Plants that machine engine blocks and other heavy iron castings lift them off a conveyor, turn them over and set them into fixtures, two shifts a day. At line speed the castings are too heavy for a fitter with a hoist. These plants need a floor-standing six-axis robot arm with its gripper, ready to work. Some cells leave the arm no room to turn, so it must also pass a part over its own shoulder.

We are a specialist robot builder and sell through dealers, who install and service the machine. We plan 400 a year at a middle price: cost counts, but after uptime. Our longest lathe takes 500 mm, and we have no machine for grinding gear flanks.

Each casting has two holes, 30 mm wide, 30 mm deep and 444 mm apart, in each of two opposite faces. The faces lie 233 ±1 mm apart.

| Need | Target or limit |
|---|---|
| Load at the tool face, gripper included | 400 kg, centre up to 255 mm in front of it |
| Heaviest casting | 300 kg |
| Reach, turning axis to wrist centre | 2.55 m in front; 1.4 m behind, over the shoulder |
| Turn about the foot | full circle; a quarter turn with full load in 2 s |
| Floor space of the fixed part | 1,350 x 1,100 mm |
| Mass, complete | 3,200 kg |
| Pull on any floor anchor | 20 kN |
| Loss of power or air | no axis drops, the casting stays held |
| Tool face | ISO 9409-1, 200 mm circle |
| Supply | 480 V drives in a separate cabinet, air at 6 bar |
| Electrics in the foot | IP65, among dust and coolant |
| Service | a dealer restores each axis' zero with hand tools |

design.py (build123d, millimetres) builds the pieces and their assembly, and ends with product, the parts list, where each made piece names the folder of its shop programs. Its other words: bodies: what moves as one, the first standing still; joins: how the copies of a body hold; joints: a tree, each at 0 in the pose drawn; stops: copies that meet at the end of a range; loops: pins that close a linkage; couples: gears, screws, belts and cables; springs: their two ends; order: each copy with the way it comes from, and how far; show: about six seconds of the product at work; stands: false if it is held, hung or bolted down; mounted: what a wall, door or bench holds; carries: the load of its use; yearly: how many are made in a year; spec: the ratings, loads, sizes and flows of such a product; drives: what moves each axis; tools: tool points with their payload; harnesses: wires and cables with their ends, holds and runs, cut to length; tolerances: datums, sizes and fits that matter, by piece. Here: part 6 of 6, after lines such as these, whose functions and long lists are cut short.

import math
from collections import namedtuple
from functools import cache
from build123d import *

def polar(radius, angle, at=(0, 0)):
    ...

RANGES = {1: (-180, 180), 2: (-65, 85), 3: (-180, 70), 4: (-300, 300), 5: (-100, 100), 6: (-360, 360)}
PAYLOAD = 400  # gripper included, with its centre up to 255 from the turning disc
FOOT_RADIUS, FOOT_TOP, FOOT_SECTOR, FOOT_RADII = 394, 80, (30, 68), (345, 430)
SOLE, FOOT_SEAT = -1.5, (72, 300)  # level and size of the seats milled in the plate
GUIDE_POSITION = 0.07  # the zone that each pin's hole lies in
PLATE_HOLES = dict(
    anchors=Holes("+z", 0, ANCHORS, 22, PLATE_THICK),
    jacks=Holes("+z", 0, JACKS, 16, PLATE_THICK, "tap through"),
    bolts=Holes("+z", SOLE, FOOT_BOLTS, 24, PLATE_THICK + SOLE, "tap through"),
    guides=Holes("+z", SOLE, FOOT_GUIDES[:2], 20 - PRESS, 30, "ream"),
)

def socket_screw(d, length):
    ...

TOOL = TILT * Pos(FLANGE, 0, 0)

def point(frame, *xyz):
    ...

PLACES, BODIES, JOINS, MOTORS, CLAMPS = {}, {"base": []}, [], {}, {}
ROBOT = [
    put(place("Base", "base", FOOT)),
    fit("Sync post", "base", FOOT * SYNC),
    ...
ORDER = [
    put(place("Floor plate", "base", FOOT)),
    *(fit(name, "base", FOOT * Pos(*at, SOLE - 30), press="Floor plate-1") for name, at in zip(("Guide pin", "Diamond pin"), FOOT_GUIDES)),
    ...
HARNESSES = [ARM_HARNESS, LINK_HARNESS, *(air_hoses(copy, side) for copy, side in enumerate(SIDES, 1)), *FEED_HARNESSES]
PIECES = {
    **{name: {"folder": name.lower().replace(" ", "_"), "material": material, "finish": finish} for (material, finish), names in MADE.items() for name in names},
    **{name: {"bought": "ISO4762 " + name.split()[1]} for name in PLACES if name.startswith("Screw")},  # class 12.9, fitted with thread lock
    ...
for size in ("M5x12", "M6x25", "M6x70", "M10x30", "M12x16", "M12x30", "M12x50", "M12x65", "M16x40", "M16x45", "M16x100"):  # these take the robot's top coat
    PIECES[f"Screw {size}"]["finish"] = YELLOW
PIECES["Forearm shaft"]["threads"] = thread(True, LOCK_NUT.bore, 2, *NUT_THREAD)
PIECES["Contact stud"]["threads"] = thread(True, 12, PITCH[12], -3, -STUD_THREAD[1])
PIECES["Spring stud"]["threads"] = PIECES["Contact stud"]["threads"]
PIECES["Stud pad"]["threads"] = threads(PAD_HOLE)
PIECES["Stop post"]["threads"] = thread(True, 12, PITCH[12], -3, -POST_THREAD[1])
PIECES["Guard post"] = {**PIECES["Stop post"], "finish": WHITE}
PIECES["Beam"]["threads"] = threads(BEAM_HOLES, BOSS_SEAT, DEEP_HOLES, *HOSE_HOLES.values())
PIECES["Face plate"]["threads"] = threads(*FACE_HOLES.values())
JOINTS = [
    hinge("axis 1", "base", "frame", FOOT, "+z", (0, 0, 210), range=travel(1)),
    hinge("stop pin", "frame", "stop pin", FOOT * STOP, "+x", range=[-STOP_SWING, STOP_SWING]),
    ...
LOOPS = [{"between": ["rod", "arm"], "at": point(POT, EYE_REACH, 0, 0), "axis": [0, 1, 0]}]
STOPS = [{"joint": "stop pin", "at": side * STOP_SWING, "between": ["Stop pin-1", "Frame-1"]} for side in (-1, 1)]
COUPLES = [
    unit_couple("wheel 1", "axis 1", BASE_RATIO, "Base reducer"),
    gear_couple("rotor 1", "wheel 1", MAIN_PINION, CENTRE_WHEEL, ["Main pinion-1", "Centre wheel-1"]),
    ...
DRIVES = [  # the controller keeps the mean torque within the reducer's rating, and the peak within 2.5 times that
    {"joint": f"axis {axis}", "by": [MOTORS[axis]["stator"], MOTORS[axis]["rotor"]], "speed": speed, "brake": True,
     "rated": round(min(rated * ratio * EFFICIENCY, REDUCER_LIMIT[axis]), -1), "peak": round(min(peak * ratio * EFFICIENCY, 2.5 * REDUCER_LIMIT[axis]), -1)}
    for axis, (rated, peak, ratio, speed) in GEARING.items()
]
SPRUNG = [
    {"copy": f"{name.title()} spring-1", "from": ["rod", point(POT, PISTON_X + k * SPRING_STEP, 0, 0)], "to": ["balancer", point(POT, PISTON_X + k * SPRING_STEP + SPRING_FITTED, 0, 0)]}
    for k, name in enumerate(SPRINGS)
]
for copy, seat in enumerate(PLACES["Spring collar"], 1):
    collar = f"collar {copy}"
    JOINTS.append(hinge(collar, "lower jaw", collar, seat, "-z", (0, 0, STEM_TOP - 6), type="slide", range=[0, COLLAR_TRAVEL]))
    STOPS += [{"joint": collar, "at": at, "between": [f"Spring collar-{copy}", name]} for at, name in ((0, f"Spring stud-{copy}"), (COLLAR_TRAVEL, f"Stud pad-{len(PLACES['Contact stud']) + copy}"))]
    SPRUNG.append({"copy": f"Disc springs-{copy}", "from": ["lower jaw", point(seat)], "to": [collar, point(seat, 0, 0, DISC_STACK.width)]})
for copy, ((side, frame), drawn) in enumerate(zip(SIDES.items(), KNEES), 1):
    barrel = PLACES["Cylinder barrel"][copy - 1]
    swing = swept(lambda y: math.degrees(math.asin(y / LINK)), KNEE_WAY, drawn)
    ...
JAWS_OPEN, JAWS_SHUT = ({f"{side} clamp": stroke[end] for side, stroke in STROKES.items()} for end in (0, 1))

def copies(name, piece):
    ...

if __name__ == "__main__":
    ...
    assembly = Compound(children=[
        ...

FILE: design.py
        *copies("Screw M6x16", socket_screw(6, 16)),  # Screw M6x16
        *copies("Screw M6x20", socket_screw(6, 20)),  # Screw M6x20
        *copies("Screw M6x25", socket_screw(6, 25)),  # Screw M6x25
        *copies("Screw M6x35", socket_screw(6, 35)),  # Screw M6x35
        *copies("Screw M6x40", socket_screw(6, 40)),  # Screw M6x40
        *copies("Screw M6x45", socket_screw(6, 45)),  # Screw M6x45
        *copies("Screw M6x70", socket_screw(6, 70)),  # Screw M6x70
        *copies("Screw M8x16", socket_screw(8, 16)),  # Screw M8x16
        *copies("Screw M8x25", socket_screw(8, 25)),  # Screw M8x25
        *copies("Screw M8x30", socket_screw(8, 30)),  # Screw M8x30
        *copies("Screw M8x40", socket_screw(8, 40)),  # Screw M8x40
        *copies("Screw M8x45", socket_screw(8, 45)),  # Screw M8x45
        *copies("Screw M8x50", socket_screw(8, 50)),  # Screw M8x50
        *copies("Screw M10x25", socket_screw(10, 25)),  # Screw M10x25
        *copies("Screw M10x30", socket_screw(10, 30)),  # Screw M10x30
        *copies("Screw M12x16", socket_screw(12, 16)),  # Screw M12x16
        *copies("Screw M12x30", socket_screw(12, 30)),  # Screw M12x30
        *copies("Screw M12x35", socket_screw(12, 35)),  # Screw M12x35
        *copies("Screw M12x40", socket_screw(12, 40)),  # Screw M12x40
        *copies("Screw M12x45", socket_screw(12, 45)),  # Screw M12x45
        *copies("Screw M12x50", socket_screw(12, 50)),  # Screw M12x50
        *copies("Screw M12x60", socket_screw(12, 60)),  # Screw M12x60
        *copies("Screw M12x65", socket_screw(12, 65)),  # Screw M12x65
        *copies("Screw M12x80", socket_screw(12, 80)),  # Screw M12x80
        *copies("Screw M12x100", socket_screw(12, 100)),  # Screw M12x100
        *copies("Screw M16x40", socket_screw(16, 40)),  # Screw M16x40
        *copies("Screw M16x45", socket_screw(16, 45)),  # Screw M16x45
        *copies("Screw M16x60", socket_screw(16, 60)),  # Screw M16x60
        *copies("Screw M16x100", socket_screw(16, 100)),  # Screw M16x100
        *copies("Screw M16x130", socket_screw(16, 130)),  # Screw M16x130
        *copies("Screw M16x160", socket_screw(16, 160)),  # Screw M16x160
        *copies("Screw M24x100", socket_screw(24, 100)),  # Screw M24x100
    ])

product = {
    "name": "Six-axis handling robot with beam gripper",
    "yearly": 400,
    "pieces": PIECES,
    "bodies": BODIES,
    "joins": JOINS,
    "joints": JOINTS,
    "loops": LOOPS,
    "stops": STOPS,
    "couples": COUPLES,
    "drives": DRIVES,
    "springs": SPRUNG,
    "tools": [{"on": "Turning disc-1", "at": point(TOOL), "payload_kg": PAYLOAD}],
    "carries": [{"on": ["Spring collar-1", "Spring collar-2"], "newtons": 3200}],
    "harnesses": HARNESSES,
    "tolerances": {  # the holes of the round and the diamond pin, from the seat of the feet
        name: {"datums": [[*polar(FOOT_RADIUS, 45), SOLE]], "features": [{"at": [*at, SOLE + side * 15], "size": "H7", "position": GUIDE_POSITION} for at in PLATE_HOLES["guides"].points]}
        for name, side in (("Floor plate", -1), ("Base", 1))
    },
    "order": ORDER,
    "stands": False,
    "mounted": ["Floor plate-1"],
    "show": [
        {"move": JAWS_OPEN, "seconds": 0.5},
        *({"move": {jaw: shut}, "seconds": 0.4} for jaw, shut in JAWS_SHUT.items()),
        {"move": {"axis 2": -50, "axis 3": -15, "axis 5": 70}, "seconds": 1.3},
        {"move": {"axis 1": -80, "axis 4": 90, "axis 5": 100, "axis 6": -90}, "seconds": 1.6},
        {"move": {"axis 2": -20, "axis 3": -10, "axis 4": 0, "axis 5": 115, "axis 6": 90}, "seconds": 1.6},
        {"move": JAWS_OPEN, "seconds": 0.5},
        {"move": {**{f"axis {axis}": 0 for axis in RANGES}, "upper clamp": 0, "lower clamp": 0}, "seconds": 2},
    ],
    "spec": {"grams": (2400 + 375 + 70) * 1000, "volts": 480},
}
